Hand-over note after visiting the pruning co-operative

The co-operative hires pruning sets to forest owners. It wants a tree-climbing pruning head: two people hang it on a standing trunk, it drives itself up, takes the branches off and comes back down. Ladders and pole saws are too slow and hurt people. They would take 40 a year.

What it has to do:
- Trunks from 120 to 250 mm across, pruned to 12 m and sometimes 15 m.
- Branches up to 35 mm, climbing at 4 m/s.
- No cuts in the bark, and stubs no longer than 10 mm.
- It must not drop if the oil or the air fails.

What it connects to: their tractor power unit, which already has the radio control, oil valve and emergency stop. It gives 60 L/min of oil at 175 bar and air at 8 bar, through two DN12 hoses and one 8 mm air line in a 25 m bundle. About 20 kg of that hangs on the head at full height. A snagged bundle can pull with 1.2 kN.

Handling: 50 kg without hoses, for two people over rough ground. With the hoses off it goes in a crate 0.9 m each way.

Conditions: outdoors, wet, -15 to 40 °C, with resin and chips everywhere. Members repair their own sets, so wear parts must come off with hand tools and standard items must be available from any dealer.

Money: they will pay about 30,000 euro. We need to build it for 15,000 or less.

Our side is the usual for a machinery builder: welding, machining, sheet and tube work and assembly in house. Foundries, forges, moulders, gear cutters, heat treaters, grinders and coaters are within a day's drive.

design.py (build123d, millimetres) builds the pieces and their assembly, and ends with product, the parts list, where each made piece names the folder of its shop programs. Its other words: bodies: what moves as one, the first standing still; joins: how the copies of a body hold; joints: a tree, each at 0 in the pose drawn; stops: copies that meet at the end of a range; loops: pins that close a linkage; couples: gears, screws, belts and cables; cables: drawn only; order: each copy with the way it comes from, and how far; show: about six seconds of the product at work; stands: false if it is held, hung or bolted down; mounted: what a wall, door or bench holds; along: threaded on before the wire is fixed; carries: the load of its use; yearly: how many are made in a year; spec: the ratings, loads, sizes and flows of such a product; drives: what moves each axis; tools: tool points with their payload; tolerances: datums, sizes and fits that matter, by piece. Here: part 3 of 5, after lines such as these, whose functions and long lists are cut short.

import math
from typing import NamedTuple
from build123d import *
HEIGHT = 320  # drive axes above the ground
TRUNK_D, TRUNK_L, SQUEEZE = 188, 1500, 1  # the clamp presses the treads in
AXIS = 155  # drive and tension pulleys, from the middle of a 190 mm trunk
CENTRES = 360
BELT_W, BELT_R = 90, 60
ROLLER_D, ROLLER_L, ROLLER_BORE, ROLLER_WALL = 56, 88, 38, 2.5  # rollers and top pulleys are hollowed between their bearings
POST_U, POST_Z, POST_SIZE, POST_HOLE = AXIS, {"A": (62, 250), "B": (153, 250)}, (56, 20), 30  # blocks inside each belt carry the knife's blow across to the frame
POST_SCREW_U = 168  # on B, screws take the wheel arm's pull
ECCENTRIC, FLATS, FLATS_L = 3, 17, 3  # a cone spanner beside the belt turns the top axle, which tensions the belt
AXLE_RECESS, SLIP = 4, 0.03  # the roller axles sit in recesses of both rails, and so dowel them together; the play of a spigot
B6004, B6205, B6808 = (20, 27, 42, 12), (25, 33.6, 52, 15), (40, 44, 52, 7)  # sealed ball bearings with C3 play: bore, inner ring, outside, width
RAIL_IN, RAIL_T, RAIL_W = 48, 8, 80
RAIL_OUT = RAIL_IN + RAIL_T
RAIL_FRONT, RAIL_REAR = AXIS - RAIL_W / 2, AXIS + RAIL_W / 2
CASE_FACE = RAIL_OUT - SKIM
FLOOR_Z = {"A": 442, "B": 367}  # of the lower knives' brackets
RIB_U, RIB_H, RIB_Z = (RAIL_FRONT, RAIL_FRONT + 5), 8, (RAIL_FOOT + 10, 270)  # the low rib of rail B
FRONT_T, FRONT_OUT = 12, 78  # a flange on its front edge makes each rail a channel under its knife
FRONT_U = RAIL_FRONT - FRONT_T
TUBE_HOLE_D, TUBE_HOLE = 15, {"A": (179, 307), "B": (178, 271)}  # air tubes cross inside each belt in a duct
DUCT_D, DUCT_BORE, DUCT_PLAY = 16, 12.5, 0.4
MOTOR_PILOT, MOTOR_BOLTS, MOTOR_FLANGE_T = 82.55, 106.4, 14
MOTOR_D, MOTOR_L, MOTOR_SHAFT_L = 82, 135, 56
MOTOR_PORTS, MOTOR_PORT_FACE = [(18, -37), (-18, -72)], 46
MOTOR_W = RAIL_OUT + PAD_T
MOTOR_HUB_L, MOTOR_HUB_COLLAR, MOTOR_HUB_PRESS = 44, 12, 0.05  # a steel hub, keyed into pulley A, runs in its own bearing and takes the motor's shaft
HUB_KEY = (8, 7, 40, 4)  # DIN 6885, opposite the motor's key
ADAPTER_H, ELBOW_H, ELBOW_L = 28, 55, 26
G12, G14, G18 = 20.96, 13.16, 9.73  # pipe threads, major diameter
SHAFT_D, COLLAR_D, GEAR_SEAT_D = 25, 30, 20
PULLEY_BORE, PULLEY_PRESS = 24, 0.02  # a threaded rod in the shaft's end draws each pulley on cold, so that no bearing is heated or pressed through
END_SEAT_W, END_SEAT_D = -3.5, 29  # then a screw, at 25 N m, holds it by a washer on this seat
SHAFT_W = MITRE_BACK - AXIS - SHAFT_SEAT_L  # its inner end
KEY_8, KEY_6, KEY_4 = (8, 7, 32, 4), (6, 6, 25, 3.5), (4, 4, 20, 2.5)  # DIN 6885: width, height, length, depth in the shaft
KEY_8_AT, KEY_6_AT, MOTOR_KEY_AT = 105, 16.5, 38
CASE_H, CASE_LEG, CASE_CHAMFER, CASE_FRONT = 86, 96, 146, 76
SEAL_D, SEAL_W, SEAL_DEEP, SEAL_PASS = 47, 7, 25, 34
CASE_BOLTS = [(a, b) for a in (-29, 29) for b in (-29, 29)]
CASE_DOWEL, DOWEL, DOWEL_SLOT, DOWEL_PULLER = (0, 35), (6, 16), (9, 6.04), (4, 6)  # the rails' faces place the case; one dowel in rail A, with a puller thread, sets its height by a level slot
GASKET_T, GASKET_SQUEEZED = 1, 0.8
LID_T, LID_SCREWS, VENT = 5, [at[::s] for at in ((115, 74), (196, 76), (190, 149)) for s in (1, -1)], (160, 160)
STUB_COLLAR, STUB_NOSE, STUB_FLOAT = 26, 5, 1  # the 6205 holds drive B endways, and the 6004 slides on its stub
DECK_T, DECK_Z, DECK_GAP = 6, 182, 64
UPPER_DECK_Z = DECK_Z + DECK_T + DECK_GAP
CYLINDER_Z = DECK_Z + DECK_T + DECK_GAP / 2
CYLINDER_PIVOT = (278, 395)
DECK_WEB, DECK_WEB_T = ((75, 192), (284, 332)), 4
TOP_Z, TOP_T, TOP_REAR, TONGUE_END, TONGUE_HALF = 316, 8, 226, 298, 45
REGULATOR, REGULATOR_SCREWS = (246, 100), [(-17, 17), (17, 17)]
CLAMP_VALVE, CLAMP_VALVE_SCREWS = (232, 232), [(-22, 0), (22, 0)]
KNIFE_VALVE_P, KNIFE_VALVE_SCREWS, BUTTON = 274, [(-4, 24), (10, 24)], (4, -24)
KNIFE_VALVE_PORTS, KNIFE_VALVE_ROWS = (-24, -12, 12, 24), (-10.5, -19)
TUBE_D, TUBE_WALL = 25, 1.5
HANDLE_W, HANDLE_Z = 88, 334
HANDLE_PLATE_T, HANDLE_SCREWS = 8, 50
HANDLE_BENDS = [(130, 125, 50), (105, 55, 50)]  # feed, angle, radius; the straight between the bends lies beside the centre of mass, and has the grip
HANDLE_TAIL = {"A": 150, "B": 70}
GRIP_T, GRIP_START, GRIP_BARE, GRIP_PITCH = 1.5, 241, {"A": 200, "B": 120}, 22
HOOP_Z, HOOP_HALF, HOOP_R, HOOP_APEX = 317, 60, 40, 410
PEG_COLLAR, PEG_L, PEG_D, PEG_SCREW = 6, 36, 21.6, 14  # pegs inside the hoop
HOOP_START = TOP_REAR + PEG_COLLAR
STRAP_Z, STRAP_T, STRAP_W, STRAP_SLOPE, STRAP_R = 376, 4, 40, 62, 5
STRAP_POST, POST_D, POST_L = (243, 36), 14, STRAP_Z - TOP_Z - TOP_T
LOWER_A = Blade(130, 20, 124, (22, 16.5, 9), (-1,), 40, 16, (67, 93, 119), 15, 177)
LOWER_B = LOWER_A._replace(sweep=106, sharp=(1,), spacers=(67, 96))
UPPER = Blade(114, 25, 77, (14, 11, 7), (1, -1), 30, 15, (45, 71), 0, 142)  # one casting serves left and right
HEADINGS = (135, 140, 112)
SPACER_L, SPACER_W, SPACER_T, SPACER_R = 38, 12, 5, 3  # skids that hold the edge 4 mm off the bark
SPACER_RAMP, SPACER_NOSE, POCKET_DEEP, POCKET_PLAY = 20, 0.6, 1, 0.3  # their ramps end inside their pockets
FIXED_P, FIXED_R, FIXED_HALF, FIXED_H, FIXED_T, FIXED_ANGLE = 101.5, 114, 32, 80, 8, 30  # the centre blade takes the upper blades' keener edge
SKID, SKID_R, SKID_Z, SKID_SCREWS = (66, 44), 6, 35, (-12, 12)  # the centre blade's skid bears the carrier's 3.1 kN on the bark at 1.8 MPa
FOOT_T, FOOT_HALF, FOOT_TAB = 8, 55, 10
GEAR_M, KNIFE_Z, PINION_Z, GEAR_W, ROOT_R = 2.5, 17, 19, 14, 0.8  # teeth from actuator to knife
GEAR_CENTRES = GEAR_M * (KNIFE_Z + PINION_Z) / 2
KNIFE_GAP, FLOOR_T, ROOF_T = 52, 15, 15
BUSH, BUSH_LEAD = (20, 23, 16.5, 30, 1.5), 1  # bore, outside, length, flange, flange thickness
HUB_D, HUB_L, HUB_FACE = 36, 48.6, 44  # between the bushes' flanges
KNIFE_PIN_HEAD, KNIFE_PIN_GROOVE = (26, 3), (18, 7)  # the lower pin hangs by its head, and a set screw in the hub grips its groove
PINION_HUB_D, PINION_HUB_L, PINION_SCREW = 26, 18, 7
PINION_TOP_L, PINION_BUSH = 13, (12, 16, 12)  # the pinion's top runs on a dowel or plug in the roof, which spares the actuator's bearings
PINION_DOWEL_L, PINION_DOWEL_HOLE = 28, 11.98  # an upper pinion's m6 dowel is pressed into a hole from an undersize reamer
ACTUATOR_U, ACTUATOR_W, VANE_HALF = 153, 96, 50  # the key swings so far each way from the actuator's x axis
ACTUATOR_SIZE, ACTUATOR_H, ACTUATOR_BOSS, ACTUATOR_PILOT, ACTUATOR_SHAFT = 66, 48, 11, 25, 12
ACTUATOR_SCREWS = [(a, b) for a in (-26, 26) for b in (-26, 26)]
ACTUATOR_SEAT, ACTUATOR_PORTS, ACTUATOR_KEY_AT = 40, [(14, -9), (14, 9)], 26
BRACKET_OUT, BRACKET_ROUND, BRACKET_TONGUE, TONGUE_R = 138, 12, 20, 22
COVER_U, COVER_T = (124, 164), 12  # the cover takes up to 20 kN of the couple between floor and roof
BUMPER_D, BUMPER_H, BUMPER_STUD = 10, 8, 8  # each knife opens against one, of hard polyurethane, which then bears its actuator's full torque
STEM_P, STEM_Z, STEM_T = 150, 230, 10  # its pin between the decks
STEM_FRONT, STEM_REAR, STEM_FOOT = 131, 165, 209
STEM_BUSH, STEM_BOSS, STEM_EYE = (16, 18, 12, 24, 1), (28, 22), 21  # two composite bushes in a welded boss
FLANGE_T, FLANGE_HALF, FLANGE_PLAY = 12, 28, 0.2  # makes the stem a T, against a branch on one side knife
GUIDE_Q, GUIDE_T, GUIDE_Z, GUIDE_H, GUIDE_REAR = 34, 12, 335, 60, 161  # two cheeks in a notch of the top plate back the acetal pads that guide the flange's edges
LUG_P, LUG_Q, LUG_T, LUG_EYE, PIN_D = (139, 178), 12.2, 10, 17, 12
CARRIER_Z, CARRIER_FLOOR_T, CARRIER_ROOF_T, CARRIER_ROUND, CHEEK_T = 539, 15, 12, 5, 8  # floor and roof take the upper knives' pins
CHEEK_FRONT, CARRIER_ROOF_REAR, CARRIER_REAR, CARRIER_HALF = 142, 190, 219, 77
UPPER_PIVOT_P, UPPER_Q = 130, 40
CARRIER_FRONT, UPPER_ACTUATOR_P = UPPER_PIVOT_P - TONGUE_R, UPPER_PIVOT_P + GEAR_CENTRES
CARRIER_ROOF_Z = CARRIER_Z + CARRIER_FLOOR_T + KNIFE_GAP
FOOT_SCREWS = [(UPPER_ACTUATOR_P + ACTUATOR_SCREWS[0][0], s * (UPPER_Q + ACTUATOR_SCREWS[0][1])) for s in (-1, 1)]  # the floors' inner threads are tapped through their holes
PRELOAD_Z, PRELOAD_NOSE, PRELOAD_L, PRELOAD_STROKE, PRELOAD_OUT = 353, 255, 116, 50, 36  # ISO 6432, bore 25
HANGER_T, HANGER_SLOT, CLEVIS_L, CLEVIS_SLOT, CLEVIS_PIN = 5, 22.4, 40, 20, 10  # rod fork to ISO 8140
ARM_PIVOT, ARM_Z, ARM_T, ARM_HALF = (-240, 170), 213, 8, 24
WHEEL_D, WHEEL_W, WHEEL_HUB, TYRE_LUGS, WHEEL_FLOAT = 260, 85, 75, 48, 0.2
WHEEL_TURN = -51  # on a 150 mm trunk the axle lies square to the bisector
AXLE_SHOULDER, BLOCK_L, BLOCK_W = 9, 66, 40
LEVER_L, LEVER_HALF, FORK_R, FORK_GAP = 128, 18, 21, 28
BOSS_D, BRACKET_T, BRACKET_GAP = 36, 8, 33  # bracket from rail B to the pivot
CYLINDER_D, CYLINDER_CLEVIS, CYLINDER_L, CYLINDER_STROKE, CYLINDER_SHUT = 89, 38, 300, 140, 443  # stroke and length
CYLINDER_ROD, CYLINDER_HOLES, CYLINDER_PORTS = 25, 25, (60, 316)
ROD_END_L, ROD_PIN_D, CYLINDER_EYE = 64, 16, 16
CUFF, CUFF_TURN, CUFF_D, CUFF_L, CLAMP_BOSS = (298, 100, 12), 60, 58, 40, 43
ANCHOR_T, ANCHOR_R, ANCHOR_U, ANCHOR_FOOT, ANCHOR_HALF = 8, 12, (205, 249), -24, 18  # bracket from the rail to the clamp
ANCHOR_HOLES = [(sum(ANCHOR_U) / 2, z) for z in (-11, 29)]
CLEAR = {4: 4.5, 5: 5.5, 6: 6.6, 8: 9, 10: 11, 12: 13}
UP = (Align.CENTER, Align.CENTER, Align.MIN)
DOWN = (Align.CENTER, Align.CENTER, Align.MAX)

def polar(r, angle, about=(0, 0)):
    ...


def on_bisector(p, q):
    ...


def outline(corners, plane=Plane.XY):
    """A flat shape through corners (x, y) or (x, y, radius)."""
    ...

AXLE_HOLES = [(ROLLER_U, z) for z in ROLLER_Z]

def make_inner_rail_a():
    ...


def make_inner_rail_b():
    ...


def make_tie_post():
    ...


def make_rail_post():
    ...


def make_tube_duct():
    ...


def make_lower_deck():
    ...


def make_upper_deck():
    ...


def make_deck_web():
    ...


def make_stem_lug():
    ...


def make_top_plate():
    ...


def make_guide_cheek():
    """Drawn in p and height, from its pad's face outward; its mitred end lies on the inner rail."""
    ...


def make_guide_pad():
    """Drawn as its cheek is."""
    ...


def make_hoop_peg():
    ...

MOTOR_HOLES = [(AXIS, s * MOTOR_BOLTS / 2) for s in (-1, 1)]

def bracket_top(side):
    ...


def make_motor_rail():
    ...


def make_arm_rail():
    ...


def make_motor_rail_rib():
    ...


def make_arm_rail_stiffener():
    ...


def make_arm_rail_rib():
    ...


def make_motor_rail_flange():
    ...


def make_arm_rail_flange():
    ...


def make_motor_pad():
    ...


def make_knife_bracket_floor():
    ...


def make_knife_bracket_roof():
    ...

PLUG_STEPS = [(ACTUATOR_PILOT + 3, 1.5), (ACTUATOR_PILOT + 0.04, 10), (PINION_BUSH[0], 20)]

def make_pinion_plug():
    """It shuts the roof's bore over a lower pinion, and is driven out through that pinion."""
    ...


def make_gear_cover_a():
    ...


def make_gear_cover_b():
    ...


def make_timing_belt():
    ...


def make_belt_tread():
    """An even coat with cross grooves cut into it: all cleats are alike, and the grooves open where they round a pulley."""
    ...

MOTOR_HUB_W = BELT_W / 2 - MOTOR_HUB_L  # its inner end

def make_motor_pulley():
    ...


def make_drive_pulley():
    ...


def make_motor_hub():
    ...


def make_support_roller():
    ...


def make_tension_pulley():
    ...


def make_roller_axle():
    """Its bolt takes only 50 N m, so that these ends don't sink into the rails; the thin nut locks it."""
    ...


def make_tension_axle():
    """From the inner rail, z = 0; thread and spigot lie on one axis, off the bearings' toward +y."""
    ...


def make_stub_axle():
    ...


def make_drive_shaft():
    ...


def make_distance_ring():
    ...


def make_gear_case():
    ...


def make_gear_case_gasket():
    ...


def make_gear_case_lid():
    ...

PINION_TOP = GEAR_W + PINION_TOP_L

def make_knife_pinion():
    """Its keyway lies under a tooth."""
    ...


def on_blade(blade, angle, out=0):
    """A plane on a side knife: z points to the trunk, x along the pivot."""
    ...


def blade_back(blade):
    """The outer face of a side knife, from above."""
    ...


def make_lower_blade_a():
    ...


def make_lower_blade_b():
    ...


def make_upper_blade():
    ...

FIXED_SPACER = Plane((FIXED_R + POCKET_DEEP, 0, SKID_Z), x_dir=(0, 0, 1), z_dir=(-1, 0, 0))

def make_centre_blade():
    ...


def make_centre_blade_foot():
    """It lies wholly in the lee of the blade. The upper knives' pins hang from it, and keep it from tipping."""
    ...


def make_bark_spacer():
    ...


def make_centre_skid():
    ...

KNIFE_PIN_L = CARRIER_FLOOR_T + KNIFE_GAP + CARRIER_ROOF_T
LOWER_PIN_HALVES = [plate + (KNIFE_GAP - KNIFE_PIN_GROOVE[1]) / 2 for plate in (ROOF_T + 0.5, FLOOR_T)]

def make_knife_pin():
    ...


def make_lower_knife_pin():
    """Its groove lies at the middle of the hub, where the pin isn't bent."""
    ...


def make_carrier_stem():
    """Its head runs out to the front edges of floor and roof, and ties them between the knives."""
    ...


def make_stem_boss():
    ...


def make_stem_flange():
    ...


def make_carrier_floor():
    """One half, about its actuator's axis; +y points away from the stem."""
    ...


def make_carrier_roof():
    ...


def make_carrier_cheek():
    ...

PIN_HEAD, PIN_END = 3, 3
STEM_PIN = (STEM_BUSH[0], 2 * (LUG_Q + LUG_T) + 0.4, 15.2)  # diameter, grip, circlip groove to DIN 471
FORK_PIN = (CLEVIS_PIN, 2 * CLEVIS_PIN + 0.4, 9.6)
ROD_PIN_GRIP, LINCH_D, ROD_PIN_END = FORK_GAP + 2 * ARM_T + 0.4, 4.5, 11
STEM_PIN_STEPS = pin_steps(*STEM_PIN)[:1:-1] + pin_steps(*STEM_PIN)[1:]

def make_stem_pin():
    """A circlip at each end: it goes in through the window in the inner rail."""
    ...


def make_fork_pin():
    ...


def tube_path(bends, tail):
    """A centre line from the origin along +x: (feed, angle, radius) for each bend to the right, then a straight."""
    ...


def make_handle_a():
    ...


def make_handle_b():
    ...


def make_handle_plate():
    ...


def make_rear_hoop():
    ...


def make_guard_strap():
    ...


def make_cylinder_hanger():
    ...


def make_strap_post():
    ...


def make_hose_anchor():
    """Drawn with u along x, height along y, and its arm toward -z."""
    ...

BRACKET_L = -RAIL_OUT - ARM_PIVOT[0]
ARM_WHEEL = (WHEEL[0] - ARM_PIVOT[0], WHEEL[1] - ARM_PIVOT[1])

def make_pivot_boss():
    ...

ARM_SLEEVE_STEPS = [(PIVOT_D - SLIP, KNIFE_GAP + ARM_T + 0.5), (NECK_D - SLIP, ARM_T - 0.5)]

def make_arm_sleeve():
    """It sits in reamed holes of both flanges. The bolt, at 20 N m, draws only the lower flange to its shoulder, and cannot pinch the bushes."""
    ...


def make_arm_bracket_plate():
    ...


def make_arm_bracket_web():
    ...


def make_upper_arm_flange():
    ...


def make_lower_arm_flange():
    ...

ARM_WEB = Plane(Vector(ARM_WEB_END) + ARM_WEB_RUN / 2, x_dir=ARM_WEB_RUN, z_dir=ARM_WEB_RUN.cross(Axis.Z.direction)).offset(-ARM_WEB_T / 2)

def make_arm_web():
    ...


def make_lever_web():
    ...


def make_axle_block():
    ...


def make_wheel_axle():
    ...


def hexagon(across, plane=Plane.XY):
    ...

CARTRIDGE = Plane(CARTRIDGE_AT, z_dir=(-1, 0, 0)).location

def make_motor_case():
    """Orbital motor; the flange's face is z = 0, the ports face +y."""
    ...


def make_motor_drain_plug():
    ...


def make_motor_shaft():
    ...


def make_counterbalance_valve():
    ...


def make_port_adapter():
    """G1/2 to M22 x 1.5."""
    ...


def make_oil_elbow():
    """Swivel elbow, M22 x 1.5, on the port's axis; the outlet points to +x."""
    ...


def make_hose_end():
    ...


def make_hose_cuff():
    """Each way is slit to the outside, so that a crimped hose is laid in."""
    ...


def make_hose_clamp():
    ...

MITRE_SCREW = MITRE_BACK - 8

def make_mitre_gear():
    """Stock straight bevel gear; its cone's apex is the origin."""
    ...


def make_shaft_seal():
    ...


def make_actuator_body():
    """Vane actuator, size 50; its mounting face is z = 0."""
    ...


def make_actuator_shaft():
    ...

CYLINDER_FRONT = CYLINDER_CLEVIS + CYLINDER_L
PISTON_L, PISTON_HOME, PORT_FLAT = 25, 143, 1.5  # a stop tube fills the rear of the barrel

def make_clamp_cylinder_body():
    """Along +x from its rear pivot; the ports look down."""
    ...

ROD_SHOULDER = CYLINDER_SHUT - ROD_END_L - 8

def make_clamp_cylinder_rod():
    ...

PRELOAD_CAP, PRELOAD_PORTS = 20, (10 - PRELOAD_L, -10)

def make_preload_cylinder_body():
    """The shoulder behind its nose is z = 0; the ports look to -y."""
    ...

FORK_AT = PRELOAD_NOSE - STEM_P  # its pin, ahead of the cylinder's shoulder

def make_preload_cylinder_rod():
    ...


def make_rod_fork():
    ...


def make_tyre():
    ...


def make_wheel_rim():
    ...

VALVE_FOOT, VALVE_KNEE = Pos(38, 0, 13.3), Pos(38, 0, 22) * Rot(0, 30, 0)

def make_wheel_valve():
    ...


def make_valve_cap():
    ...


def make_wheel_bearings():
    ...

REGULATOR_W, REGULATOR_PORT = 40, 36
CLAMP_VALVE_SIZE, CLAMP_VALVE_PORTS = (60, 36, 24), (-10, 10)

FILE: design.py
def make_clamp_valve():
    """Hangs under z = 0. Supply in and on at -y, the cylinder's two lines at +y."""
    long, wide, high = CLAMP_VALVE_SIZE
    with BuildPart() as valve:
        Box(long, wide, high, align=DOWN)
        fillet(valve.edges().filter_by(Axis.Z), 3)
        with Locations(*[Plane.XZ * Pos(x, -high / 2) for x in CLAMP_VALVE_PORTS]):
            Cylinder(7, wide + 10)
        with Locations(*[Plane.XZ.offset(s * (wide / 2 + 5)) * Pos(x, -high / 2) for x in CLAMP_VALVE_PORTS for s in (-1, 1)]):
            Hole(4, 14)
        with Locations((0, 0, -high)):
            Cylinder(9, 8, align=DOWN)
            with Locations((0, 0, -8)):
                Box(8, 30, 8, align=DOWN)  # selector
        with Locations(*CLAMP_VALVE_SCREWS):
            Hole(CLEAR[5] / 2)
    return valve.part


KNIFE_VALVE_SIZE, KNIFE_VALVE_IN = (36, 72, 24), (-8, 0)


def make_knife_valve():
    """Hangs under z = 0. Eight outlets at -x, supply in below and on at +x."""
    long, wide, high = KNIFE_VALVE_SIZE
    with BuildPart() as valve:
        Box(long, wide, high, align=DOWN)
        fillet(valve.edges().filter_by(Axis.Z), 3)
        with Locations(BUTTON):
            Cylinder(11.5, TOP_T + 7, align=UP)
            Cylinder(9, TOP_T + 11, align=UP)
        with Locations(*[(-long / 2, q, z) for q in KNIFE_VALVE_PORTS for z in KNIFE_VALVE_ROWS], (long / 2, 0, KNIFE_VALVE_ROWS[0])):
            Cylinder(3, 18, rotation=(0, 90, 0), mode=Mode.SUBTRACT)
        with Locations((*KNIFE_VALVE_IN, -high)):
            Hole(3, 9)
        with Locations(*KNIFE_VALVE_SCREWS):
            Hole(5 / 2, 10)
    return valve.part


FITTING_H, THROTTLE_OUT, THROTTLE_H = 19, 14, 30


def straight_fitting(ring):
    with BuildPart() as fitting:
        extrude(hexagon(13), 5)
        Cylinder(G18 / 2, 6, align=DOWN)
        Cylinder(5.9, FITTING_H - 2.5, align=UP)
        Cylinder(5, FITTING_H, align=UP)
        if ring:
            with Locations((0, 0, 6)):
                Cylinder(6.5, 5, align=UP)  # sets the throttle
        with Locations((0, 0, FITTING_H)):
            Hole(3, 17)
        Hole(2.25)
    return fitting.part


def make_air_fitting():
    return straight_fitting(ring=False)


def make_straight_throttle():
    return straight_fitting(ring=True)


def make_elbow_throttle():
    """The tube leaves beside the needle, toward +z."""
    with BuildPart() as throttle:
        Cylinder(G18 / 2, 6, align=DOWN)
        extrude(hexagon(13), 4)
        Cylinder(6, 19, align=UP)
        Cylinder(3.5, 24, align=UP)
        with Locations(Plane.YZ * Pos(0, 12)):
            Cylinder(4.5, THROTTLE_OUT, align=UP)
        with Locations((THROTTLE_OUT, 0, THROTTLE_H)):
            Cylinder(5.5, THROTTLE_H - 6, align=DOWN)
            Hole(3, 19)
        with Locations(Plane.YZ * Pos(0, 12)):
            Cylinder(2, THROTTLE_OUT, align=UP, mode=Mode.SUBTRACT)
        Hole(2.25, 14)
    return throttle.part


def make_relief_valve():
    with BuildPart() as valve:
        Cylinder(G14 / 2, 7, align=DOWN)
        extrude(hexagon(17), 8)
        Cylinder(7, 26, align=UP)
        Hole(3, 16)
        with Locations(Plane.YZ * Pos(0, 13)):
            Hole(2)
    return valve.part


LINE_FILTER_L = 46


def make_line_filter():
    """Its stem plugs into a push-in port."""
    with BuildPart() as unit:
        revolve(outline([(0, -14), (4, -14), (4, 3), (10, 5), (10, LINE_FILTER_L - 8), (7, LINE_FILTER_L - 6), (7, LINE_FILTER_L), (0, LINE_FILTER_L)], Plane.XZ), Axis.Z)
        with Locations((0, 0, LINE_FILTER_L)):
            Hole(4, 16)
        Hole(2.75)
    return unit.part


def make_case_vent():
    with BuildPart() as vent:
        Cylinder(G18 / 2, LID_T, align=DOWN)
        extrude(hexagon(13), 4)
        Cylinder(4, 8, align=UP)
        with Locations((0, 0, 6)):
            Cylinder(6, 7, align=UP)
        Hole(1.5, 5)
    return vent.part


def make_knife_bumper():
    with BuildPart() as bumper:
        Cylinder(4 / 2, BUMPER_STUD, align=DOWN)
        revolve(outline([(0, 0), (BUMPER_D / 2, 0), (BUMPER_D / 2, BUMPER_H, BUMPER_D / 2 - 0.1), (0, BUMPER_H)], Plane.XZ), Axis.Z)
    return bumper.part


LINCH_RING, LINCH_WIRE, LINCH_RING_AT = 43, 1.6, 2.6


def make_linch_pin():
    """Along x, about the middle of the pin that it locks; its ring lies toward +z."""
    with BuildPart() as pin:
        with Locations(Plane.YZ.offset(-ROD_PIN_D / 2 - 9)):
            Cylinder(LINCH_D / 2, 36, align=UP)
            Cylinder(4.2, 9, align=DOWN)
        with Locations((0, 0, LINCH_RING_AT)):
            Torus(LINCH_RING / 2, LINCH_WIRE / 2 + 0.05, mode=Mode.SUBTRACT)
    return pin.part


def make_linch_pin_ring():
    with BuildPart() as ring:
        Torus(LINCH_RING / 2, LINCH_WIRE / 2)
    return ring.part


AIR_ELBOW_H, AIR_ELBOW_L, CHECK_VALVE_H = 15.5, 23.5, 30
PILOT_D, PILOT_H, PILOT_L = 4, 13, 20


def air_elbow(high, body, thread=G14, line=8, pilot=0):
    """The tube leaves toward +x; a pilot tube, if any, toward +x (1) or -x (-1)."""
    with BuildPart() as elbow:
        extrude(hexagon(body + 1), 5.5)
        Cylinder(thread / 2, 6, align=DOWN)
        Cylinder(body / 2, high + line, align=UP)
        with Locations(Plane.YZ * Pos(0, high)):
            Cylinder(line / 2 + 2.5, AIR_ELBOW_L, align=UP)
            Cylinder(line / 2, AIR_ELBOW_L, align=UP, mode=Mode.SUBTRACT)
        if pilot:
            with Locations(Pos(0, 0, PILOT_H) * Rot(0, 90 * pilot, 0)):
                Cylinder(PILOT_D / 2 + 2.5, PILOT_L, align=UP)
                with Locations((0, 0, PILOT_L)):
                    Hole(PILOT_D / 2, 12 if pilot < 0 else PILOT_L)
        Hole(0.35 * line, high)
    return elbow.part


def make_small_air_elbow():
    return air_elbow(AIR_ELBOW_H, 12, G18, 6)


def make_air_elbow():
    return air_elbow(AIR_ELBOW_H, 15)


def make_check_valve():
    return air_elbow(CHECK_VALVE_H, 20, pilot=-1)


def make_air_tee():
    return air_elbow(CHECK_VALVE_H, 15, pilot=1)


def make_breather():
    with BuildPart() as breather:
        Cylinder(G18 / 2, 6, align=DOWN)
        extrude(hexagon(13), 4)
        Cylinder(5, 7, align=UP)
    return breather.part


def make_handle_grip(side):
    path = Wire(tube_path(HANDLE_BENDS, HANDLE_TAIL[side]).edges())
    covered = path.trim(GRIP_START / path.length, 1 - GRIP_BARE[side] / path.length)
    with BuildPart() as grip:
        with BuildSketch(Plane(covered @ 0, z_dir=covered % 0)):
            Circle(TUBE_D / 2 + GRIP_T)
            Circle(TUBE_D / 2 + 0.02, mode=Mode.SUBTRACT)
        sweep(path=covered)
        turns = int(covered.length // GRIP_PITCH)
        with BuildSketch(*[Plane(covered @ (k / turns), x_dir=(0, 0, 1), z_dir=covered % (k / turns)) * Rot(0, 15, 0) for k in range(1, turns)]):
            Circle(TUBE_D)
            Ellipse(TUBE_D / 2 + GRIP_T - 0.1, TUBE_D / 2 + GRIP_T - 0.6, mode=Mode.SUBTRACT)
        extrude(amount=1, mode=Mode.SUBTRACT)  # the edges of the tape's turns
    return grip.part


def make_tube_plug():
    with BuildPart() as plug:
        Cylinder(TUBE_D / 2, 4, align=UP)
        fillet(plug.edges().group_by(Axis.Z)[-1], 2.5)
        Cylinder(TUBE_D / 2 - TUBE_WALL + 0.3, 13, align=DOWN)
    return plug.part


def make_trunk():
    with BuildPart() as trunk:
        Cylinder(TRUNK_D / 2, TRUNK_L, align=UP)
    return trunk.part


# ---------------------------------------------------------------- standard parts

CAP = {5: (8.5, 4), 6: (10, 5), 8: (13, 6), 10: (16, 8), 12: (18, 10)}  # head, key


def make_cap_screw(d, length):
    with BuildPart() as screw:
        Cylinder(CAP[d][0] / 2, d, align=UP)
        chamfer(screw.edges().group_by(Axis.Z)[-1], d / 12)
        Cylinder(d / 2, length, align=DOWN)
        extrude(hexagon(CAP[d][1], Plane.XY.offset(d)), -0.55 * d, mode=Mode.SUBTRACT)
    return screw.part


def make_button_screw(d, length):
    with BuildPart() as screw:
        revolve(outline([(0, -length), (d / 2, -length), (d / 2, 0), (0.875 * d, 0), (0.875 * d, 0.08 * d), (0.7 * d, 0.55 * d, 0.45 * d), (0, 0.55 * d)], Plane.XZ), Axis.Z)
        extrude(hexagon(0.6 * d, Plane.XY.offset(0.55 * d)), -0.35 * d, mode=Mode.SUBTRACT)
    return screw.part


def make_countersunk_screw(d, length):
    with BuildPart() as screw:
        revolve(outline([(0, -length), (d / 2, -length), (d / 2, -0.62 * d), (1.12 * d, 0), (0, 0)], Plane.XZ), Axis.Z)
        extrude(hexagon(0.625 * d), -0.44 * d, mode=Mode.SUBTRACT)
    return screw.part


def make_set_screw(d, length):
    with BuildPart() as screw:
        Cylinder(d / 2, length, align=DOWN)
        chamfer(screw.edges().group_by(Axis.Z)[0], d / 8)
        extrude(hexagon(d / 2), -0.45 * d, mode=Mode.SUBTRACT)
    return screw.part


def make_nut(d, across, high, collar=0):
    with BuildPart() as nut:
        extrude(hexagon(across), high)
        if collar:
            Cylinder(0.46 * across, high + collar, align=UP)
        Hole(d / 2)
    return nut.part


def make_ring(bore, outside, thick):
    with BuildPart() as ring:
        Cylinder(outside / 2, thick, align=UP)
        Hole(bore / 2)
    return ring.part


CIRCLIP = {10: (1.8, 3.3, 2.4, 1.5), 16: (2.2, 3.7, 3.3, 1.7)}  # DIN 471: width at the back, height of the lugs, gap, plier holes


def make_circlip(d, groove):
    back, lug, gap, hole = CIRCLIP[d]
    seat, across = groove / 2, gap / 2 + hole
    with BuildPart() as clip:
        with BuildSketch():
            with Locations((0, 0.2 * back)):
                Circle(seat + 0.8 * back)
            Rectangle(gap + 4 * hole, seat + lug, align=(Align.CENTER, Align.MAX))
            Circle(seat + lug, mode=Mode.INTERSECT)
            Circle(seat, mode=Mode.SUBTRACT)
            Rectangle(gap, 2 * d, align=(Align.CENTER, Align.MAX), mode=Mode.SUBTRACT)
            with Locations(*[(s * across, -math.sqrt((seat + lug - hole) ** 2 - across ** 2)) for s in (-1, 1)]):
                Circle(hole / 2, mode=Mode.SUBTRACT)
        extrude(amount=1)
    return clip.part


def make_bush(sizes, play=0):
    bore, outside, length, flange, thick = sizes
    with BuildPart() as bush:
        Cylinder(flange / 2, thick, align=UP)
        Cylinder(outside / 2, length - thick, align=DOWN)
        Hole((bore + play) / 2)
    return bush.part


def make_dowel(d, length):
    with BuildPart() as dowel:
        Cylinder(d / 2, length, align=UP)
        chamfer(dowel.edges().filter_by(GeomType.CIRCLE), d / 10)
    return dowel.part


def make_case_dowel():
    with BuildPart() as dowel:
        add(make_dowel(*DOWEL))
        Cylinder(DOWEL_PULLER[0] / 2, DOWEL_PULLER[1], align=UP, mode=Mode.SUBTRACT)
    return dowel.part


def make_key(key):
    with BuildPart() as bar:
        with BuildSketch():
            SlotOverall(key[2], key[0])
        extrude(amount=key[1])
    return bar.part


# ---------------------------------------------------------------- where things go

HEAD = Pos(0, 0, HEIGHT)
BISECTOR = HEAD * Rot(0, 0, 45)
FLIP = Rot(180, 0, 0)
SIDES = "AB"
AWAY = {"A": Vector(1, 0, 0), "B": Vector(0, 1, 0)}

OUTWARD = {"A": Vector(0, -1, 0), "B": Vector(-1, 0, 0)}
Z = Vector(0, 0, 1)
TRUNK_AT = AXIS - BELT_R + SQUEEZE - TRUNK_D / 2


def spot(side, u, w, z):
    return AWAY[side] * u + OUTWARD[side] * w + Z * (z + HEIGHT)


def across(side, u, w, z, way=1):
    """On an axis across the belt: z outward (or inward), x up."""
    return Plane(spot(side, u, w, z), x_dir=Z, z_dir=OUTWARD[side] * way).location


def along_rail(side, w, thick):
    """A plate drawn in u and height, from w outward."""
    return Plane(spot(side, 0, w + thick * (side == "B"), 0), x_dir=AWAY[side], z_dir=AWAY[side].cross(Z)).location


def square_to_rail(side, u, thick):
    """A plate drawn in w and height, from u away from the trunk."""
    return Plane(spot(side, u + thick * (side == "A"), 0, 0), x_dir=OUTWARD[side], z_dir=OUTWARD[side].cross(Z)).location


def level(side, u, w, z, thick):
    """A plate that lies flat from z upward: x away from the trunk, y inward."""
    return Plane(spot(side, u, w, z + thick * (side == "B")), x_dir=AWAY[side], z_dir=OUTWARD[side].cross(AWAY[side])).location


def upright(q):
    """A plate drawn in p and height, from q toward unit A."""
    return BISECTOR * Plane.XZ.offset(-q).location


def keyed(shaft, key, d, at):
    return shaft * Plane((d / 2 - key[3], 0, at), x_dir=Z, z_dir=(1, 0, 0)).location


def radial(hub, r, at):
    return hub * Pos(r, 0, at) * Rot(0, 90, 0)


def point(place, x=0, y=0, z=0):
    return tuple((place * Pos(x, y, z)).position)


def way(place, x=0, y=0, z=1):
    return tuple(Vector(point(place, x, y, z)) - place.position)


ROLLERS = [(side, u, z) for side in SIDES for u, z in AXLE_HOLES]
RUNNERS = ROLLERS + [(side, AXIS, CENTRES) for side in SIDES]
STUB_BEARING = across("B", AXIS, BELT_W / 2 - B6004[3], 0)
SMALL_BEARINGS = [across(side, u, s * (ROLLER_L / 2 - B6004[3]), z, s) for side, u, z in RUNNERS for s in (1, -1)] + [STUB_BEARING]
BIG_BEARINGS = [across(side, AXIS, -CASE_FACE - B6205[3], 0) for side in SIDES]
SHAFTS = [across(side, AXIS, SHAFT_W, 0) for side in SIDES]
PULLEYS = [across(side, AXIS, 0, 0) for side in SIDES]
END_SEATS = [across(side, AXIS, END_SEAT_W, 0) for side in SIDES]
MOTOR_HUB = across("A", AXIS, MOTOR_HUB_W, 0)
MITRES = [across(side, AXIS, -AXIS, 0) for side in SIDES]
HUB_BEARING = across("A", AXIS, BELT_W / 2 + MOTOR_HUB_COLLAR, 0)
MOTOR = across("A", AXIS, MOTOR_W, 0, -1)
MOTOR_SHAFT = MOTOR * Rot(0, 0, 180)
ELBOWS = [MOTOR * Plane((x, MOTOR_PORT_FACE, z), x_dir=(math.sin(math.radians(lift)), 0, math.cos(math.radians(lift))), z_dir=(0, 1, 0)).location for (x, z), lift in zip(MOTOR_PORTS, (8, 10))]
HOSE_ENDS = [radial(elbow, ELBOW_L - 12, ELBOW_H) for elbow in ELBOWS]
CUFF_AT = HEAD * Pos(*CUFF) * Rot(0, 0, CUFF_TURN)
HANDLE_PLATES = [Plane(spot(side, RAIL_REAR, HANDLE_W, HANDLE_Z), x_dir=Z, z_dir=AWAY[side]).location for side in SIDES]
HANDLES = [level(side, RAIL_REAR + HANDLE_PLATE_T, HANDLE_W, HANDLE_Z, 0) for side in SIDES]
HANDLE_TIPS = [place * Pos(Wire(tube_path(HANDLE_BENDS, HANDLE_TAIL[side]).edges()) @ 1) * Rot(0, -90, 0) for side, place in zip(SIDES, HANDLES)]
PEGS = [BISECTOR * Plane((TOP_REAR, s * HOOP_HALF, HOOP_Z), x_dir=(0, s, 0), z_dir=(1, 0, 0)).location for s in (-1, 1)]
PRELOAD = BISECTOR * Plane((PRELOAD_NOSE, 0, PRELOAD_Z), x_dir=(0, -1, 0), z_dir=(-1, 0, 0)).location
STEM_AXIS = [BISECTOR * Pos(STEM_P, 0, STEM_Z) * Rot(-90 * s, 0, 0) for s in (-1, 1)]
GUIDES = [BISECTOR * Pos(0, s * GUIDE_Q, GUIDE_Z) * Rot(-90 * s, 0, 0) for s in (-1, 1)]
POSTS = {side: [Plane(spot(side, POST_U, -RAIL_IN, z), x_dir=AWAY[side], z_dir=OUTWARD[side]).location for z in POST_Z[side]] for side in SIDES}
FORK_PIN_AT = BISECTOR * Pos(STEM_P, -CLEVIS_PIN - PIN_HEAD, PRELOAD_Z) * Rot(-90, 0, 0)
REGULATOR_AT = HEAD * Pos(*REGULATOR, DECK_Z + DECK_T)
CLAMP_VALVE_AT = HEAD * Pos(*CLAMP_VALVE, DECK_Z)
KNIFE_VALVE_AT = BISECTOR * Pos(KNIFE_VALVE_P, 0, TOP_Z)
CENTRE_BLADE = BISECTOR * Pos(FIXED_P - FIXED_R, 0, CARRIER_ROOF_Z + CARRIER_ROOF_T + FOOT_T)

ARM = HEAD * Pos(*ARM_PIVOT, ARM_Z)
WHEEL_AT = ARM * Plane((*ARM_WHEEL, 0), x_dir=-Z, z_dir=(*polar(1, WHEEL_TURN), 0)).location
VALVE_AT = WHEEL_AT * Rot(0, 0, -6)
BLOCK_AT = WHEEL_AT * Pos(0, 0, -WHEEL_HUB / 2 - AXLE_SHOULDER - BLOCK_L)
AXLE_ENDS = [BLOCK_AT * FLIP, WHEEL_AT * Pos(0, 0, WHEEL_HUB / 2 + WHEEL_FLOAT)]
ROD_EYE = (ARM_PIVOT[0], ARM_PIVOT[1] + LEVER_L)
CYLINDER_OUT = math.dist(ROD_EYE, CYLINDER_PIVOT) - CYLINDER_SHUT
CYLINDER = HEAD * Pos(*CYLINDER_PIVOT, CYLINDER_Z) * Rot(0, 0, math.degrees(math.atan2(ROD_EYE[1] - CYLINDER_PIVOT[1], ROD_EYE[0] - CYLINDER_PIVOT[0])))
DOUBLERS = [HEAD * Pos(*CYLINDER_PIVOT, UPPER_DECK_Z + DECK_T), HEAD * Pos(*CYLINDER_PIVOT, DECK_Z) * Rot(0, 180, 0)]
ROD_END = CYLINDER * Pos(CYLINDER_SHUT + CYLINDER_OUT, 0, 0)
ROD_PIN_AT = ROD_END * Pos(0, 0, FORK_GAP / 2 + ARM_T + PIN_HEAD) * FLIP
GUARD = CYLINDER * Plane((CYLINDER_FRONT, 0, 0), x_dir=(0, -1, 0), z_dir=(1, 0, 0)).location
REAR_PORT, FRONT_PORT = [CYLINDER * Plane((x, 0, PORT_FLAT - CYLINDER_D / 2), x_dir=(-1, 0, 0), z_dir=-Z).location for x in CYLINDER_PORTS]
FILTER_AT = CLAMP_VALVE_AT * Pos(CLAMP_VALVE_PORTS[0], -CLAMP_VALVE_SIZE[1] / 2 - 5, -CLAMP_VALVE_SIZE[2] / 2) * Rot(90, 0, 0)
REGULATOR_IN = REGULATOR_AT * Plane((0, -REGULATOR_W / 2, REGULATOR_PORT), x_dir=-Z, z_dir=(0, -1, 0)).location
WEB_ANGLE = math.degrees(math.atan2(DECK_WEB[1][1] - DECK_WEB[0][1], DECK_WEB[1][0] - DECK_WEB[0][0]))


class Knife:
    """A swinging knife with its actuator. hand is 1 on side A, where it opens anticlockwise, seen from above; wall is the front edge of its cover, from the actuator."""

    def __init__(self, name, blade, heading, on, hand, actuator, facing, wall, floor, roof):
        self.name, self.blade, self.on, self.hand = name, blade, on, hand
        turn = lambda angle: Rot(0, 0, -hand * angle)
        pivot, middle = polar(-GEAR_CENTRES, blade.skew), floor + KNIFE_GAP / 2
        self.actuator = HEAD * Pos(*actuator) * Rot(0, 0, facing)
        self.pivot = self.actuator * Pos(pivot[0], -hand * pivot[1], middle)
        self.place = self.pivot * turn(heading) * Rot(90 + 90 * hand, 0, 0)
        self.shaft = self.actuator * turn((blade.shut - heading) * KNIFE_Z / PINION_Z - VANE_HALF)  # all four are timed alike: shut, with the vane on its inner stop
        self.pinion = self.shaft * Pos(0, 0, middle - GEAR_W / 2)
        self.middle, self.roof = [self.actuator * Pos(0, 0, z) for z in (middle, floor + KNIFE_GAP + roof)]
        self.bumper = self.actuator * Plane((wall[0], -hand * wall[1], middle), z_dir=(-1, 0, 0)).location
        back, nose = blade_back(blade), Vector(wall[0] - BUMPER_H + BUMPER_D / 2, wall[1]) - Vector(pivot)  # it opens until its back meets the bumper's nose
        centre = back.arc_center
        between = math.acos((centre.length**2 + nose.length**2 - (back.radius + BUMPER_D / 2)**2) / (2 * centre.length * nose.length))
        opened = math.degrees(math.atan2(nose.Y, nose.X) - math.atan2(centre.Y, centre.X) + between)
        self.swing = [heading - blade.shut, round(heading - opened, 1)]


LOWER_WALL, UPPER_WALL = (COVER_U[0] - ACTUATOR_U, BRACKET_OUT - COVER_T / 2 - ACTUATOR_W), (CHEEK_FRONT - UPPER_ACTUATOR_P, CARRIER_HALF - CHEEK_T / 2 - UPPER_Q)
KNIVES = [
    Knife("lower knife A", LOWER_A, HEADINGS[0], "frame", 1, (ACTUATOR_U, -ACTUATOR_W, FLOOR_Z["A"]), 0, LOWER_WALL, FLOOR_T, ROOF_T),
    Knife("lower knife B", LOWER_B, HEADINGS[1], "frame", -1, (-ACTUATOR_W, ACTUATOR_U, FLOOR_Z["B"]), 90, LOWER_WALL, FLOOR_T, ROOF_T),
    *[Knife(f"upper knife {side}", UPPER, HEADINGS[2], "carrier", hand, (*on_bisector(UPPER_ACTUATOR_P, -hand * UPPER_Q), CARRIER_Z), 45, UPPER_WALL, CARRIER_FLOOR_T, CARRIER_ROOF_T) for side, hand in zip(SIDES, (1, -1))],
]
ENDS = [Location(), FLIP]
BUSHES = [knife.pivot * end * Pos(0, 0, KNIFE_GAP / 2) * FLIP for knife in KNIVES[:2] for end in ENDS]
BUSHES += [pivot * end * Pos(0, 0, HUB_L / 2) for pivot in (KNIVES[2].pivot, KNIVES[3].pivot, ARM) for end in ENDS]
HUB_SCREWS = [knife.place * on_blade(knife.blade, 0, knife.blade.face - KNIFE_PIN_GROOVE[0] / 2 - 10).location for knife in KNIVES[:2]]
PIN_TOPS = [knife.pivot * Pos(0, 0, KNIFE_GAP / 2 + CARRIER_ROOF_T) for knife in KNIVES[2:]]
SKID_AT = CENTRE_BLADE * FIXED_SPACER.location
SPACER_SEATS = [(knife.name, knife.place * on_blade(knife.blade, angle, POCKET_DEEP).location) for knife in KNIVES for angle in knife.blade.spacers]
SPACERS = [place for body, place in SPACER_SEATS]
FITTINGS = [knife.actuator * Pos(x, y, -ACTUATOR_H - ACTUATOR_BOSS) * FLIP for knife in KNIVES for x, y in ACTUATOR_PORTS]
REGULATOR_OUT = REGULATOR_AT * Pos(0, REGULATOR_W / 2, REGULATOR_PORT) * Rot(-90, 0, 0)
PRELOAD_IN, PRELOAD_VENT = [PRELOAD * Plane((0, -14, z), x_dir=Z, z_dir=(0, -1, 0)).location for z in PRELOAD_PORTS]
WASHER_T, BIG_WASHER_T, SMALL_WASHER_T, THIN_WASHER_T, THICK_WASHER_T = 2.5, 3, 2, 1.6, 4
ARM_FACES = [ARM * Pos(0, 0, ARM_SLEEVE_STEPS[0][1] - KNIFE_GAP / 2), ARM * FLIP * Pos(0, 0, KNIFE_GAP / 2 + ARM_T)]
LID_Z = CASE_H / 2 + GASKET_SQUEEZED

if __name__ == "__main__":
    belt, tread, roller, axle, tension_pulley, tension_axle = make_timing_belt(), make_belt_tread(), make_support_roller(), make_roller_axle(), make_tension_pulley(), make_tension_axle()
    shaft, mitre, pinion, knife_pin, spacer = make_drive_shaft(), make_mitre_gear(), make_knife_pinion(), make_knife_pin(), make_bark_spacer()
    upper_blade, actuator, vane, thick_washer = make_upper_blade(), make_actuator_body(), make_actuator_shaft(), make_ring(10.5, 28, THICK_WASHER_T)
    m5, m6, m10, m12, nut_12 = make_cap_screw(5, 12), make_cap_screw(6, 50), make_cap_screw(10, 20), make_cap_screw(12, 30), make_nut(12, 18, 10.8, 3.6)
    bush, button, key_8, washer = make_bush(BUSH), make_button_screw(10, 20), make_key(KEY_8), make_ring(13, 24, WASHER_T)
    inner_ring, outer_ring = make_ring(B6004[0], B6004[1], B6004[3]), make_ring(B6004[1], B6004[2], B6004[3])

    assembly = Compound(children=[
        Pos(TRUNK_AT, TRUNK_AT, 0) * make_trunk(),  # Trunk-1
        along_rail("A", -RAIL_OUT, RAIL_T) * make_inner_rail_a(),  # Inner rail A-1
        along_rail("B", -RAIL_OUT, RAIL_T) * make_inner_rail_b(),  # Inner rail B-1
        *[place * make_tie_post() for place in POSTS["A"]],  # Tie post
        *[place * make_rail_post() for place in POSTS["B"]],  # Rail post
        HEAD * Pos(0, 0, DECK_Z) * make_lower_deck(),  # Lower deck-1
        HEAD * Pos(0, 0, UPPER_DECK_Z) * make_upper_deck(),  # Upper deck-1
        HEAD * Pos(*[sum(ends) / 2 for ends in zip(*DECK_WEB)], CYLINDER_Z) * Rot(0, 0, WEB_ANGLE) * Rot(90, 0, 0) * make_deck_web(),  # Deck web-1
        *[upright(q) * Pos(STEM_P, CYLINDER_Z) * make_stem_lug() for q in (-LUG_Q, LUG_Q + LUG_T)],  # Stem lug
        BISECTOR * Pos(0, 0, TOP_Z) * make_top_plate(),  # Top plate-1
        *[place * make_hoop_peg() for place in PEGS],  # Hoop peg
        *[place * make_guide_cheek() for place in GUIDES],  # Guide cheek
        *[place * make_guide_pad() for place in GUIDES],  # Guide pad
        along_rail("A", RAIL_IN, RAIL_T) * make_motor_rail(),  # Motor rail-1
        along_rail("B", RAIL_IN, RAIL_T) * make_arm_rail(),  # Arm rail-1
        square_to_rail("A", FRONT_U, FRONT_T) * make_motor_rail_rib(),  # Motor rail rib-1
        square_to_rail("B", FRONT_U, FRONT_T) * make_arm_rail_stiffener(),  # Arm rail stiffener-1
        Pos(spot("B", sum(RIB_U) / 2, RAIL_OUT + RIB_H / 2, RIB_Z[0])) * Rot(0, 0, 90) * make_arm_rail_rib(),  # Arm rail rib-1
        square_to_rail("A", RAIL_REAR - RAIL_T, RAIL_T) * make_motor_rail_flange(),  # Motor rail flange-1
        square_to_rail("B", RAIL_REAR - RAIL_T, RAIL_T) * make_arm_rail_flange(),  # Arm rail flange-1
        across("A", AXIS, RAIL_OUT, 0) * make_motor_pad(),  # Motor pad-1
        *[level(side, ACTUATOR_U, ACTUATOR_W, FLOOR_Z[side], FLOOR_T) * make_knife_bracket_floor() for side in SIDES],  # Knife bracket floor
        *[level(side, ACTUATOR_U, ACTUATOR_W, bracket_top(side) - ROOF_T, ROOF_T) * make_knife_bracket_roof() for side in SIDES],  # Knife bracket roof
        along_rail("A", BRACKET_OUT - COVER_T, COVER_T) * Pos(sum(COVER_U) / 2, FLOOR_Z["A"] + FLOOR_T + KNIFE_GAP / 2) * make_gear_cover_a(),  # Gear cover A-1
        along_rail("B", BRACKET_OUT - COVER_T, COVER_T) * Pos(sum(COVER_U) / 2, FLOOR_Z["B"] + FLOOR_T + KNIFE_GAP / 2) * make_gear_cover_b(),  # Gear cover B-1
        *[ARM * Pos(0, 0, z) * make_arm_bracket_plate() for z in (-BRACKET_GAP / 2 - BRACKET_T, BRACKET_GAP / 2)],  # Arm bracket plate
        ARM * Pos((BRACKET_L + BOSS_D / 2) / 2, BRACKET_T / 2, 0) * Rot(90, 0, 0) * make_arm_bracket_web(),  # Arm bracket web-1
        ARM * Pos(0, 0, -HUB_L / 2) * make_pivot_boss(),  # Pivot boss-1
        *[along_rail(side, 0, 0) * Pos(AXIS, 0) * belt for side in SIDES],  # Timing belt
        *[along_rail(side, 0, 0) * Pos(AXIS, 0) * tread for side in SIDES],  # Belt tread
        PULLEYS[0] * make_motor_pulley(),  # Motor pulley-1
        PULLEYS[1] * make_drive_pulley(),  # Drive pulley-1
        MOTOR_HUB * Rot(0, 0, 180) * make_motor_hub(),  # Motor hub-1
        keyed(MOTOR_HUB, HUB_KEY, B6808[0], MOTOR_HUB_L / 2) * make_key(HUB_KEY),  # Hub key-1
        *[place * thick_washer for place in END_SEATS],  # Pulley washer
        *[place * Pos(0, 0, THICK_WASHER_T) * m10 for place in END_SEATS],  # Pulley screw, thread lock
        HUB_BEARING * make_ring(B6808[0], B6808[1], B6808[3]),  # Hub bearing inner ring-1
        HUB_BEARING * make_ring(B6808[1], B6808[2], B6808[3]),  # Hub bearing outer ring-1
        *[across(side, u, 0, z) * roller for side, u, z in ROLLERS],  # Support roller
        *[across(side, AXIS, 0, CENTRES) * tension_pulley for side in SIDES],  # Tension pulley
        *[across(side, u, -RAIL_IN - AXLE_RECESS, z) * axle for side, u, z in ROLLERS],  # Roller axle
        *[across(side, AXIS, -RAIL_IN, CENTRES) * Rot(0, 0, 180 * (side == "A")) * tension_axle for side in SIDES],  # Tension axle
        STUB_BEARING * Pos(0, 0, -STUB_NOSE) * make_stub_axle(),  # Stub axle-1
        *[place * inner_ring for place in SMALL_BEARINGS],  # Roller bearing inner ring
        *[place * outer_ring for place in SMALL_BEARINGS],  # Roller bearing outer ring
        *[across(side, u, RAIL_OUT + WASHER_T, z) * make_cap_screw(12, 140) for side, u, z in ROLLERS],  # Axle bolt
        *[across(side, u, s * RAIL_OUT, z, s) * washer for s in (1, -1) for side, u, z in ROLLERS],  # Axle washer
        *[across(side, u, -RAIL_OUT - WASHER_T, z, -1) * nut_12 for side, u, z in ROLLERS],  # Axle nut
        *[across("B", POST_SCREW_U, RAIL_OUT, z) * make_ring(10.5, 20, SMALL_WASHER_T) for z in POST_Z["B"]],  # Post washer
        *[across("B", POST_SCREW_U, RAIL_OUT + SMALL_WASHER_T, z) * make_cap_screw(10, 25) for z in POST_Z["B"]],  # Post screw, thread lock
        *[across(side, u, DUCT_PLAY / 2 - RAIL_OUT, z) * make_tube_duct() for side, (u, z) in TUBE_HOLE.items()],  # Tube duct
        *[across(side, AXIS + ECCENTRIC, -RAIL_OUT, CENTRES, -1) * make_ring(10.5, 20, SMALL_WASHER_T) for side in SIDES],  # Tension axle washer
        *[across(side, AXIS + ECCENTRIC, -RAIL_OUT - SMALL_WASHER_T, CENTRES, -1) * make_cap_screw(10, 25) for side in SIDES],  # Tension axle screw, thread lock
        across("B", AXIS, RAIL_OUT, 0) * make_ring(13, 37, BIG_WASHER_T),  # Stub washer-1
        across("B", AXIS, RAIL_OUT + BIG_WASHER_T, 0) * m12,  # Stub screw, thread lock-1
        HEAD * make_gear_case(),  # Gear case-1
        HEAD * Pos(0, 0, (CASE_H + GASKET_SQUEEZED - GASKET_T) / 2) * make_gear_case_gasket(),  # Gear case gasket-1
        HEAD * Pos(0, 0, LID_Z) * make_gear_case_lid(),  # Gear case lid-1
        *[HEAD * Pos(x, y, LID_Z + LID_T) * make_cap_screw(5, 16) for x, y in LID_SCREWS],  # Lid screw
        HEAD * Pos(*VENT, LID_Z + LID_T) * make_case_vent(),  # Case vent-1
        across("A", AXIS + CASE_DOWEL[0], -RAIL_IN, CASE_DOWEL[1], -1) * make_case_dowel(),  # Case dowel-1
        *[across(side, AXIS + u, -RAIL_IN, z) * make_countersunk_screw(8, 20) for side in SIDES for u, z in CASE_BOLTS],  # Gear case screw
        *[place * shaft for place in SHAFTS],  # Drive shaft
        *[place * mitre for place in MITRES],  # Mitre gear
        *[across(side, AXIS, -CASE_FACE, 0) * make_distance_ring() for side in SIDES],  # Distance ring
        *[place * make_ring(B6205[0], B6205[1], B6205[3]) for place in BIG_BEARINGS],  # Shaft bearing inner ring
        *[place * make_ring(B6205[1], B6205[2], B6205[3]) for place in BIG_BEARINGS],  # Shaft bearing outer ring
        *[across(side, AXIS, SEAL_W - CASE_FACE - SEAL_DEEP, 0, -1) * make_shaft_seal() for side in SIDES],  # Shaft seal
        *[keyed(place, KEY_6, GEAR_SEAT_D, KEY_6_AT) * make_key(KEY_6) for place in SHAFTS],  # Gear key
        *[keyed(place, KEY_8, PULLEY_BORE, KEY_8_AT) * key_8 for place in SHAFTS],  # Pulley key
        keyed(MOTOR_SHAFT, KEY_8, SHAFT_D, MOTOR_KEY_AT) * key_8,  # Pulley key-3
        *[radial(place, GEAR_SEAT_D / 2 - KEY_6[3] + KEY_6[1] + 10, MITRE_SCREW) * make_set_screw(6, 10) for place in MITRES],  # Gear set screw
        MOTOR * make_motor_case(),  # Hydraulic motor case-1
        MOTOR * Pos(0, 0, -MOTOR_L) * make_motor_drain_plug(),  # Hydraulic motor plug-1
        MOTOR_SHAFT * make_motor_shaft(),  # Hydraulic motor shaft-1
        *[across("A", u, MOTOR_W + MOTOR_FLANGE_T, z) * m12 for u, z in MOTOR_HOLES],  # Motor screw
        MOTOR * CARTRIDGE * make_counterbalance_valve(),  # Counterbalance valve-1
        *[place * make_port_adapter() for place in ELBOWS],  # Port adapter
        *[place * make_oil_elbow() for place in ELBOWS],  # Oil elbow
        *[place * make_hose_end() for place in HOSE_ENDS],  # Hose end
        along_rail("A", -CASE_FACE, ANCHOR_T) * make_hose_anchor(),  # Hose anchor-1
        *[across("A", u, w, z, s) * make_ring(8.4, 16, THIN_WASHER_T) for w, s in ((-CASE_FACE - ANCHOR_T, -1), (-RAIL_IN, 1)) for u, z in ANCHOR_HOLES],  # Anchor washer
        *[across("A", u, -CASE_FACE - ANCHOR_T - THIN_WASHER_T, z, -1) * make_cap_screw(8, 30) for u, z in ANCHOR_HOLES],  # Anchor bolt
        *[across("A", u, THIN_WASHER_T - RAIL_IN, z) * make_nut(8, 13, 6.8, 2.4) for u, z in ANCHOR_HOLES],  # Anchor nut
        CUFF_AT * make_hose_cuff(),  # Hose cuff-1
        CUFF_AT * make_hose_clamp(),  # Hose clamp-1
        CUFF_AT * Pos(0, 0, CLAMP_BOSS + ANCHOR_T) * make_cap_screw(12, 20),  # Hose clamp screw, thread lock-1
        HANDLES[0] * make_handle_a(),  # Handle A-1
        HANDLES[1] * make_handle_b(),  # Handle B-1
        *[place * make_handle_plate() for place in HANDLE_PLATES],  # Handle plate
        HANDLES[0] * make_handle_grip("A"),  # Handle grip A-1
        HANDLES[1] * make_handle_grip("B"),  # Handle grip B-1
        *[place * make_tube_plug() for place in HANDLE_TIPS],  # Handle plug
        *[place * Pos(s * HANDLE_SCREWS / 2, 0, HANDLE_PLATE_T) * make_cap_screw(6, 16) for place in HANDLE_PLATES for s in (1, -1)],  # Handle screw
        BISECTOR * Pos(HOOP_START, HOOP_HALF, HOOP_Z) * make_rear_hoop(),  # Rear hoop-1
        BISECTOR * Pos(0, 0, STRAP_Z) * make_guard_strap(),  # Guard strap-1
        PRELOAD * make_cylinder_hanger(),  # Cylinder hanger-1
        *[BISECTOR * Pos(STRAP_POST[0], s * STRAP_POST[1], TOP_Z + TOP_T) * make_strap_post() for s in (-1, 1)],  # Strap post
        *[BISECTOR * Pos(STRAP_POST[0], s * STRAP_POST[1], STRAP_Z + STRAP_T) * make_cap_screw(6, 65) for s in (-1, 1)],  # Strap screw
        *[radial(place, TUBE_D / 2, PEG_COLLAR + PEG_SCREW) * m5 for place in PEGS],  # Hoop screw
        PRELOAD * make_preload_cylinder_body(),  # Preload cylinder body-1
        PRELOAD * make_preload_cylinder_rod(),  # Preload cylinder rod-1
        PRELOAD * Pos(0, 0, HANGER_T) * make_nut(22, 27, 8),  # Preload cylinder nut-1
        PRELOAD * Pos(0, 0, FORK_AT) * make_rod_fork(),  # Rod fork-1
        PRELOAD * Pos(0, 0, FORK_AT - CLEVIS_L) * FLIP * make_nut(10, 16, 5),  # Fork nut-1
        FORK_PIN_AT * make_fork_pin(),  # Fork pin-1
        FORK_PIN_AT * Pos(0, 0, PIN_HEAD + FORK_PIN[1]) * make_circlip(FORK_PIN[0], FORK_PIN[2]),  # Fork pin circlip-1
        upright(STEM_T / 2) * make_carrier_stem(),  # Carrier stem-1
        BISECTOR * Plane.YZ.offset(STEM_FRONT - FLANGE_T).location * make_stem_flange(),  # Stem flange-1
        *[BISECTOR * Pos(UPPER_ACTUATOR_P, s * UPPER_Q, CARRIER_Z + CARRIER_FLOOR_T * (s < 0)) * Rot(90 - 90 * s, 0, 0) * make_carrier_floor() for s in (-1, 1)],  # Carrier floor
        *[upright(q) * Pos(0, CARRIER_Z + CARRIER_FLOOR_T) * make_carrier_cheek() for q in (CHEEK_T - CARRIER_HALF, CARRIER_HALF)],  # Carrier cheek
        BISECTOR * Pos(0, 0, CARRIER_ROOF_Z) * make_carrier_roof(),  # Carrier roof-1
        STEM_AXIS[1] * Pos(0, 0, -STEM_BOSS[1] / 2) * make_stem_boss(),  # Stem boss-1
        *[place * Pos(0, 0, STEM_BOSS[1] / 2) * make_bush(STEM_BUSH) for place in STEM_AXIS],  # Stem bush
        STEM_AXIS[1] * Pos(0, 0, -sum(length for d, length in STEM_PIN_STEPS) / 2) * make_stem_pin(),  # Stem pin-1
        *[place * Pos(0, 0, STEM_PIN[1] / 2) * make_circlip(STEM_PIN[0], STEM_PIN[2]) for place in STEM_AXIS],  # Stem pin circlip
        CENTRE_BLADE * make_centre_blade(),  # Centre blade-1
        BISECTOR * Pos(0, 0, CARRIER_ROOF_Z + CARRIER_ROOF_T) * make_centre_blade_foot(),  # Centre blade foot-1
        *[BISECTOR * Pos(p, q, CARRIER_ROOF_Z + CARRIER_ROOF_T + FOOT_T) * make_button_screw(8, 16) for p, q in FOOT_SCREWS],  # Foot screw, thread lock
        SKID_AT * make_centre_skid(),  # Centre skid-1
        *[SKID_AT * Pos(x, 0, SPACER_T) * make_countersunk_screw(4, 10) for x in SKID_SCREWS],  # Skid screw
        KNIVES[0].place * make_lower_blade_a(),  # Lower blade A-1
        KNIVES[1].place * make_lower_blade_b(),  # Lower blade B-1
        *[knife.place * upper_blade for knife in KNIVES[2:]],  # Upper blade
        *[place * spacer for place in SPACERS],  # Bark spacer
        *[place * Pos(0, 0, SPACER_T) * make_countersunk_screw(4, 10) for place in SPACERS],  # Spacer screw

        *[knife.pivot * Pos(0, 0, KNIFE_PIN_HEAD[1] + LOWER_PIN_HALVES[0] + KNIFE_PIN_GROOVE[1] / 2) * FLIP * make_lower_knife_pin() for knife in KNIVES[:2]],  # Lower knife pin
        *[place * make_set_screw(6, 10) for place in HUB_SCREWS],  # Hub set screw, thread lock
        *[place * Pos(0, 0, -KNIFE_PIN_L) * knife_pin for place in PIN_TOPS],  # Knife pin
        *[place * Pos(0, 0, FOOT_T) * m10 for place in PIN_TOPS],  # Knife pin screw, thread lock
        *[place * bush for place in BUSHES],  # Pivot bush
        *[knife.bumper * make_knife_bumper() for knife in KNIVES],  # Knife bumper
        *[knife.actuator * actuator for knife in KNIVES],  # Rotary actuator body
        *[knife.shaft * vane for knife in KNIVES],  # Rotary actuator shaft
        *[knife.actuator * Pos(x, y, -ACTUATOR_SEAT) * FLIP * m6 for knife in KNIVES for x, y in ACTUATOR_SCREWS],  # Actuator screw
        *[knife.pinion * pinion for knife in KNIVES],  # Knife pinion
        *[knife.pinion * Pos(0, 0, PINION_TOP) * FLIP * make_ring(PINION_BUSH[0] + 0.05, *PINION_BUSH[1:]) for knife in KNIVES],  # Pinion bush
        *[knife.roof * FLIP * Pos(0, 0, -PLUG_STEPS[0][1]) * make_pinion_plug() for knife in KNIVES[:2]],  # Pinion plug
        *[knife.roof * FLIP * make_dowel(PINION_BUSH[0], PINION_DOWEL_L) for knife in KNIVES[2:]],  # Upper pinion dowel
        *[keyed(knife.shaft, KEY_4, ACTUATOR_SHAFT, ACTUATOR_KEY_AT) * make_key(KEY_4) for knife in KNIVES],  # Pinion key
        *[radial(knife.pinion, ACTUATOR_SHAFT / 2 - KEY_4[3] + KEY_4[1] + 6, PINION_SCREW - PINION_HUB_L) * make_set_screw(4, 6) for knife in KNIVES],  # Pinion set screw
        ARM * make_upper_arm_flange(),  # Upper arm flange-1
        ARM * make_lower_arm_flange(),  # Lower arm flange-1
        ARM * ARM_WEB.location * make_arm_web(),  # Arm web-1
        ARM * Plane.YZ.offset(-ARM_HALF).location * make_lever_web(),  # Lever web-1
        BLOCK_AT * make_axle_block(),  # Axle block-1
        BLOCK_AT * Pos(0, 0, 0.5) * make_wheel_axle(),  # Wheel axle-1
        *[place * make_ring(10.5, 30, WASHER_T) for place in AXLE_ENDS],  # Wheel washer
        *[place * Pos(0, 0, WASHER_T) * button for place in AXLE_ENDS],  # Wheel screw, thread lock
        WHEEL_AT * make_tyre(),  # Tyre-1
        WHEEL_AT * make_wheel_rim(),  # Wheel rim-1
        VALVE_AT * make_wheel_valve(),  # Wheel valve-1
        VALVE_AT * VALVE_KNEE * Pos(0, 0, 18) * make_valve_cap(),  # Valve cap-1
        WHEEL_AT * make_wheel_bearings(),  # Wheel bearings-1
        ARM_FACES[0] * FLIP * make_arm_sleeve(),  # Arm sleeve-1
        *[place * thick_washer for place in ARM_FACES],  # Arm washer
        ARM_FACES[0] * Pos(0, 0, THICK_WASHER_T) * make_button_screw(10, 90),  # Arm bolt-1
        ARM_FACES[1] * Pos(0, 0, THICK_WASHER_T) * make_nut(10, 16, 8.4, 3),  # Arm nut-1
        CYLINDER * make_clamp_cylinder_body(),  # Clamp cylinder body-1
        CYLINDER * Pos(CYLINDER_OUT, 0, 0) * make_clamp_cylinder_rod(),  # Clamp cylinder rod-1
        radial(CYLINDER, CYLINDER_OUT + ROD_SHOULDER, 0) * make_nut(16, 24, 8),  # Rod nut-1
